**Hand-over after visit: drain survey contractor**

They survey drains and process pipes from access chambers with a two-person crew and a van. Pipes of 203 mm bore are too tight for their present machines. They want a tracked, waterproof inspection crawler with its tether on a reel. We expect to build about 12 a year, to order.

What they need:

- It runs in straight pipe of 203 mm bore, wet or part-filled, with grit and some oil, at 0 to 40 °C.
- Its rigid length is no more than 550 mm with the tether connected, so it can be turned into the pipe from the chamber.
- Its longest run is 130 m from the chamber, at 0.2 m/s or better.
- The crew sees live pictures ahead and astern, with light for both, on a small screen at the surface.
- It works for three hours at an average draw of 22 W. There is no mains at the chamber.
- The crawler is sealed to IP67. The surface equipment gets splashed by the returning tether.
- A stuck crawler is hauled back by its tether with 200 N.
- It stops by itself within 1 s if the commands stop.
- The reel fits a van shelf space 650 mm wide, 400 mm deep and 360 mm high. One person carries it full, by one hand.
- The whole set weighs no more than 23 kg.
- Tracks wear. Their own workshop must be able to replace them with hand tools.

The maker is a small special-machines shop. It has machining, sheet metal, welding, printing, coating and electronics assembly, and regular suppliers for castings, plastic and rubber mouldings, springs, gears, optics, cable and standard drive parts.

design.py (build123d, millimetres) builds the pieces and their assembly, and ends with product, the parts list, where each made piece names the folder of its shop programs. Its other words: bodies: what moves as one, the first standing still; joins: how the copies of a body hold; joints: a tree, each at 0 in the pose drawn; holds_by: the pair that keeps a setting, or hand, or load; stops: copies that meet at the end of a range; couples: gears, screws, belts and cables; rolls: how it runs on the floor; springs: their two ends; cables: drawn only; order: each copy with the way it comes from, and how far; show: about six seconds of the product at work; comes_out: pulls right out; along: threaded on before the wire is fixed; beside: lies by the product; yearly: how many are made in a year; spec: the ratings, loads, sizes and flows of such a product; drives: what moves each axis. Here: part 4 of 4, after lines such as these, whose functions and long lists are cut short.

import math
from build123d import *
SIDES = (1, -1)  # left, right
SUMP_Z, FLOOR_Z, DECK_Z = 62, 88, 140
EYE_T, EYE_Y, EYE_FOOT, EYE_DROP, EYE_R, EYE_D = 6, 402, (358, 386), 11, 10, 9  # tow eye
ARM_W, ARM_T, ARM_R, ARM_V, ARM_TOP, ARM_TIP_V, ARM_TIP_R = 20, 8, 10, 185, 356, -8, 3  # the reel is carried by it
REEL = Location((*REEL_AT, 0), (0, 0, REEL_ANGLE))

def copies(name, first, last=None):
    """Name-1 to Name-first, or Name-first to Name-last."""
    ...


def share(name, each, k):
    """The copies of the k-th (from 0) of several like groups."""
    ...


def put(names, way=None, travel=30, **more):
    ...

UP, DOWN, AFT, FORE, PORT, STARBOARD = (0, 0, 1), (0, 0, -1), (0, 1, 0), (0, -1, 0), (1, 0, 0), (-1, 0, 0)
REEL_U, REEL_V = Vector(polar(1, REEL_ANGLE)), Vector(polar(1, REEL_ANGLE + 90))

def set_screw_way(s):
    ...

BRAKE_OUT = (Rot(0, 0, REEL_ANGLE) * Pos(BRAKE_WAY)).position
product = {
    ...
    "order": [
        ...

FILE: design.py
        {"group": "reel", "steps": [
            put("Reel frame-1"), put(copies("Post foot screw, thread lock", 4), REEL_U), put("@drum", UP, 200),
            put("Box back-1", -REEL_U, 60), put("Box gasket-1", -REEL_U, 60), put(copies("Box post", 4), -REEL_U),
            *[step for k, s in enumerate(SIDES) for step in (
                put([f"Reel bearing housing-{k + 1}", f"Reel bearing insert-{k + 1}"], REEL_U * s, 110), put(share("Lock nut M8", 2, k), UP, 60),
                put(share("Washer M8", 2, k), REEL_U * s), put(share("Bearing bolt", 2, k), REEL_U * s), put(f"Insert set screw-{k + 1}", set_screw_way(s), 20))],
            put("@brake", BRAKE_OUT, 60), put(copies("Brake screw, thread lock", 2), REEL_U),
            put("Crank-1", REEL_U), put("Crank washer-1", REEL_U), put("Crank bolt, thread lock-1", REEL_U), put("@handle", REEL_U),
            put("@slip ring", -REEL_U, 100), put(copies("Washer M3", 2), -REEL_U), put(copies("Bracket screw", 2), -REEL_U),
            put("@hub", -REEL_U), put(copies("USB hub screw", 2), -REEL_U), put(copies("Video balun", 3, 4), -REEL_U), put("Lead tie-1", in_place="tied"),
            put("@box", -REEL_U, 100), put(copies("Post screw", 4), -REEL_U), put("Grommet-1", -REEL_V),
            put("Reel arm-1", REEL_V, 200), put(copies("Arm screw, thread lock", 2), DOWN)]},
        put("@reel", UP, 400), put(["Tablet-1", "Tablet screen-1"], -REEL_V, 60), put("USB plug-1", UP),
    ],
    "show": [
        {"light": True, "seconds": 0.5},
        {"move": {"roll": 400, "reel": 180, "grip": -180}, "seconds": 2.5},
        {"move": {"roll": 0, "reel": -180, "grip": 180}, "seconds": 3},
    ],
    "spec": {
        "grams": 18000,
        "volts": 22.2, "watts": 22, "run_hours": 3,
        "ip": 67,
        "loads": [{"on": "Tow eye-1", "newtons": 200, "way": list(AFT), "at": [0, EYE_Y, SUMP_Z - EYE_DROP]},  # hauled back by its tether
                  {"on": "Reel arm-1", "newtons": 140, "way": list(UP), "at": list((REEL * Pos(0, 10, ARM_TOP - ARM_T)).position)}],  # the full reel, carried
    },
}
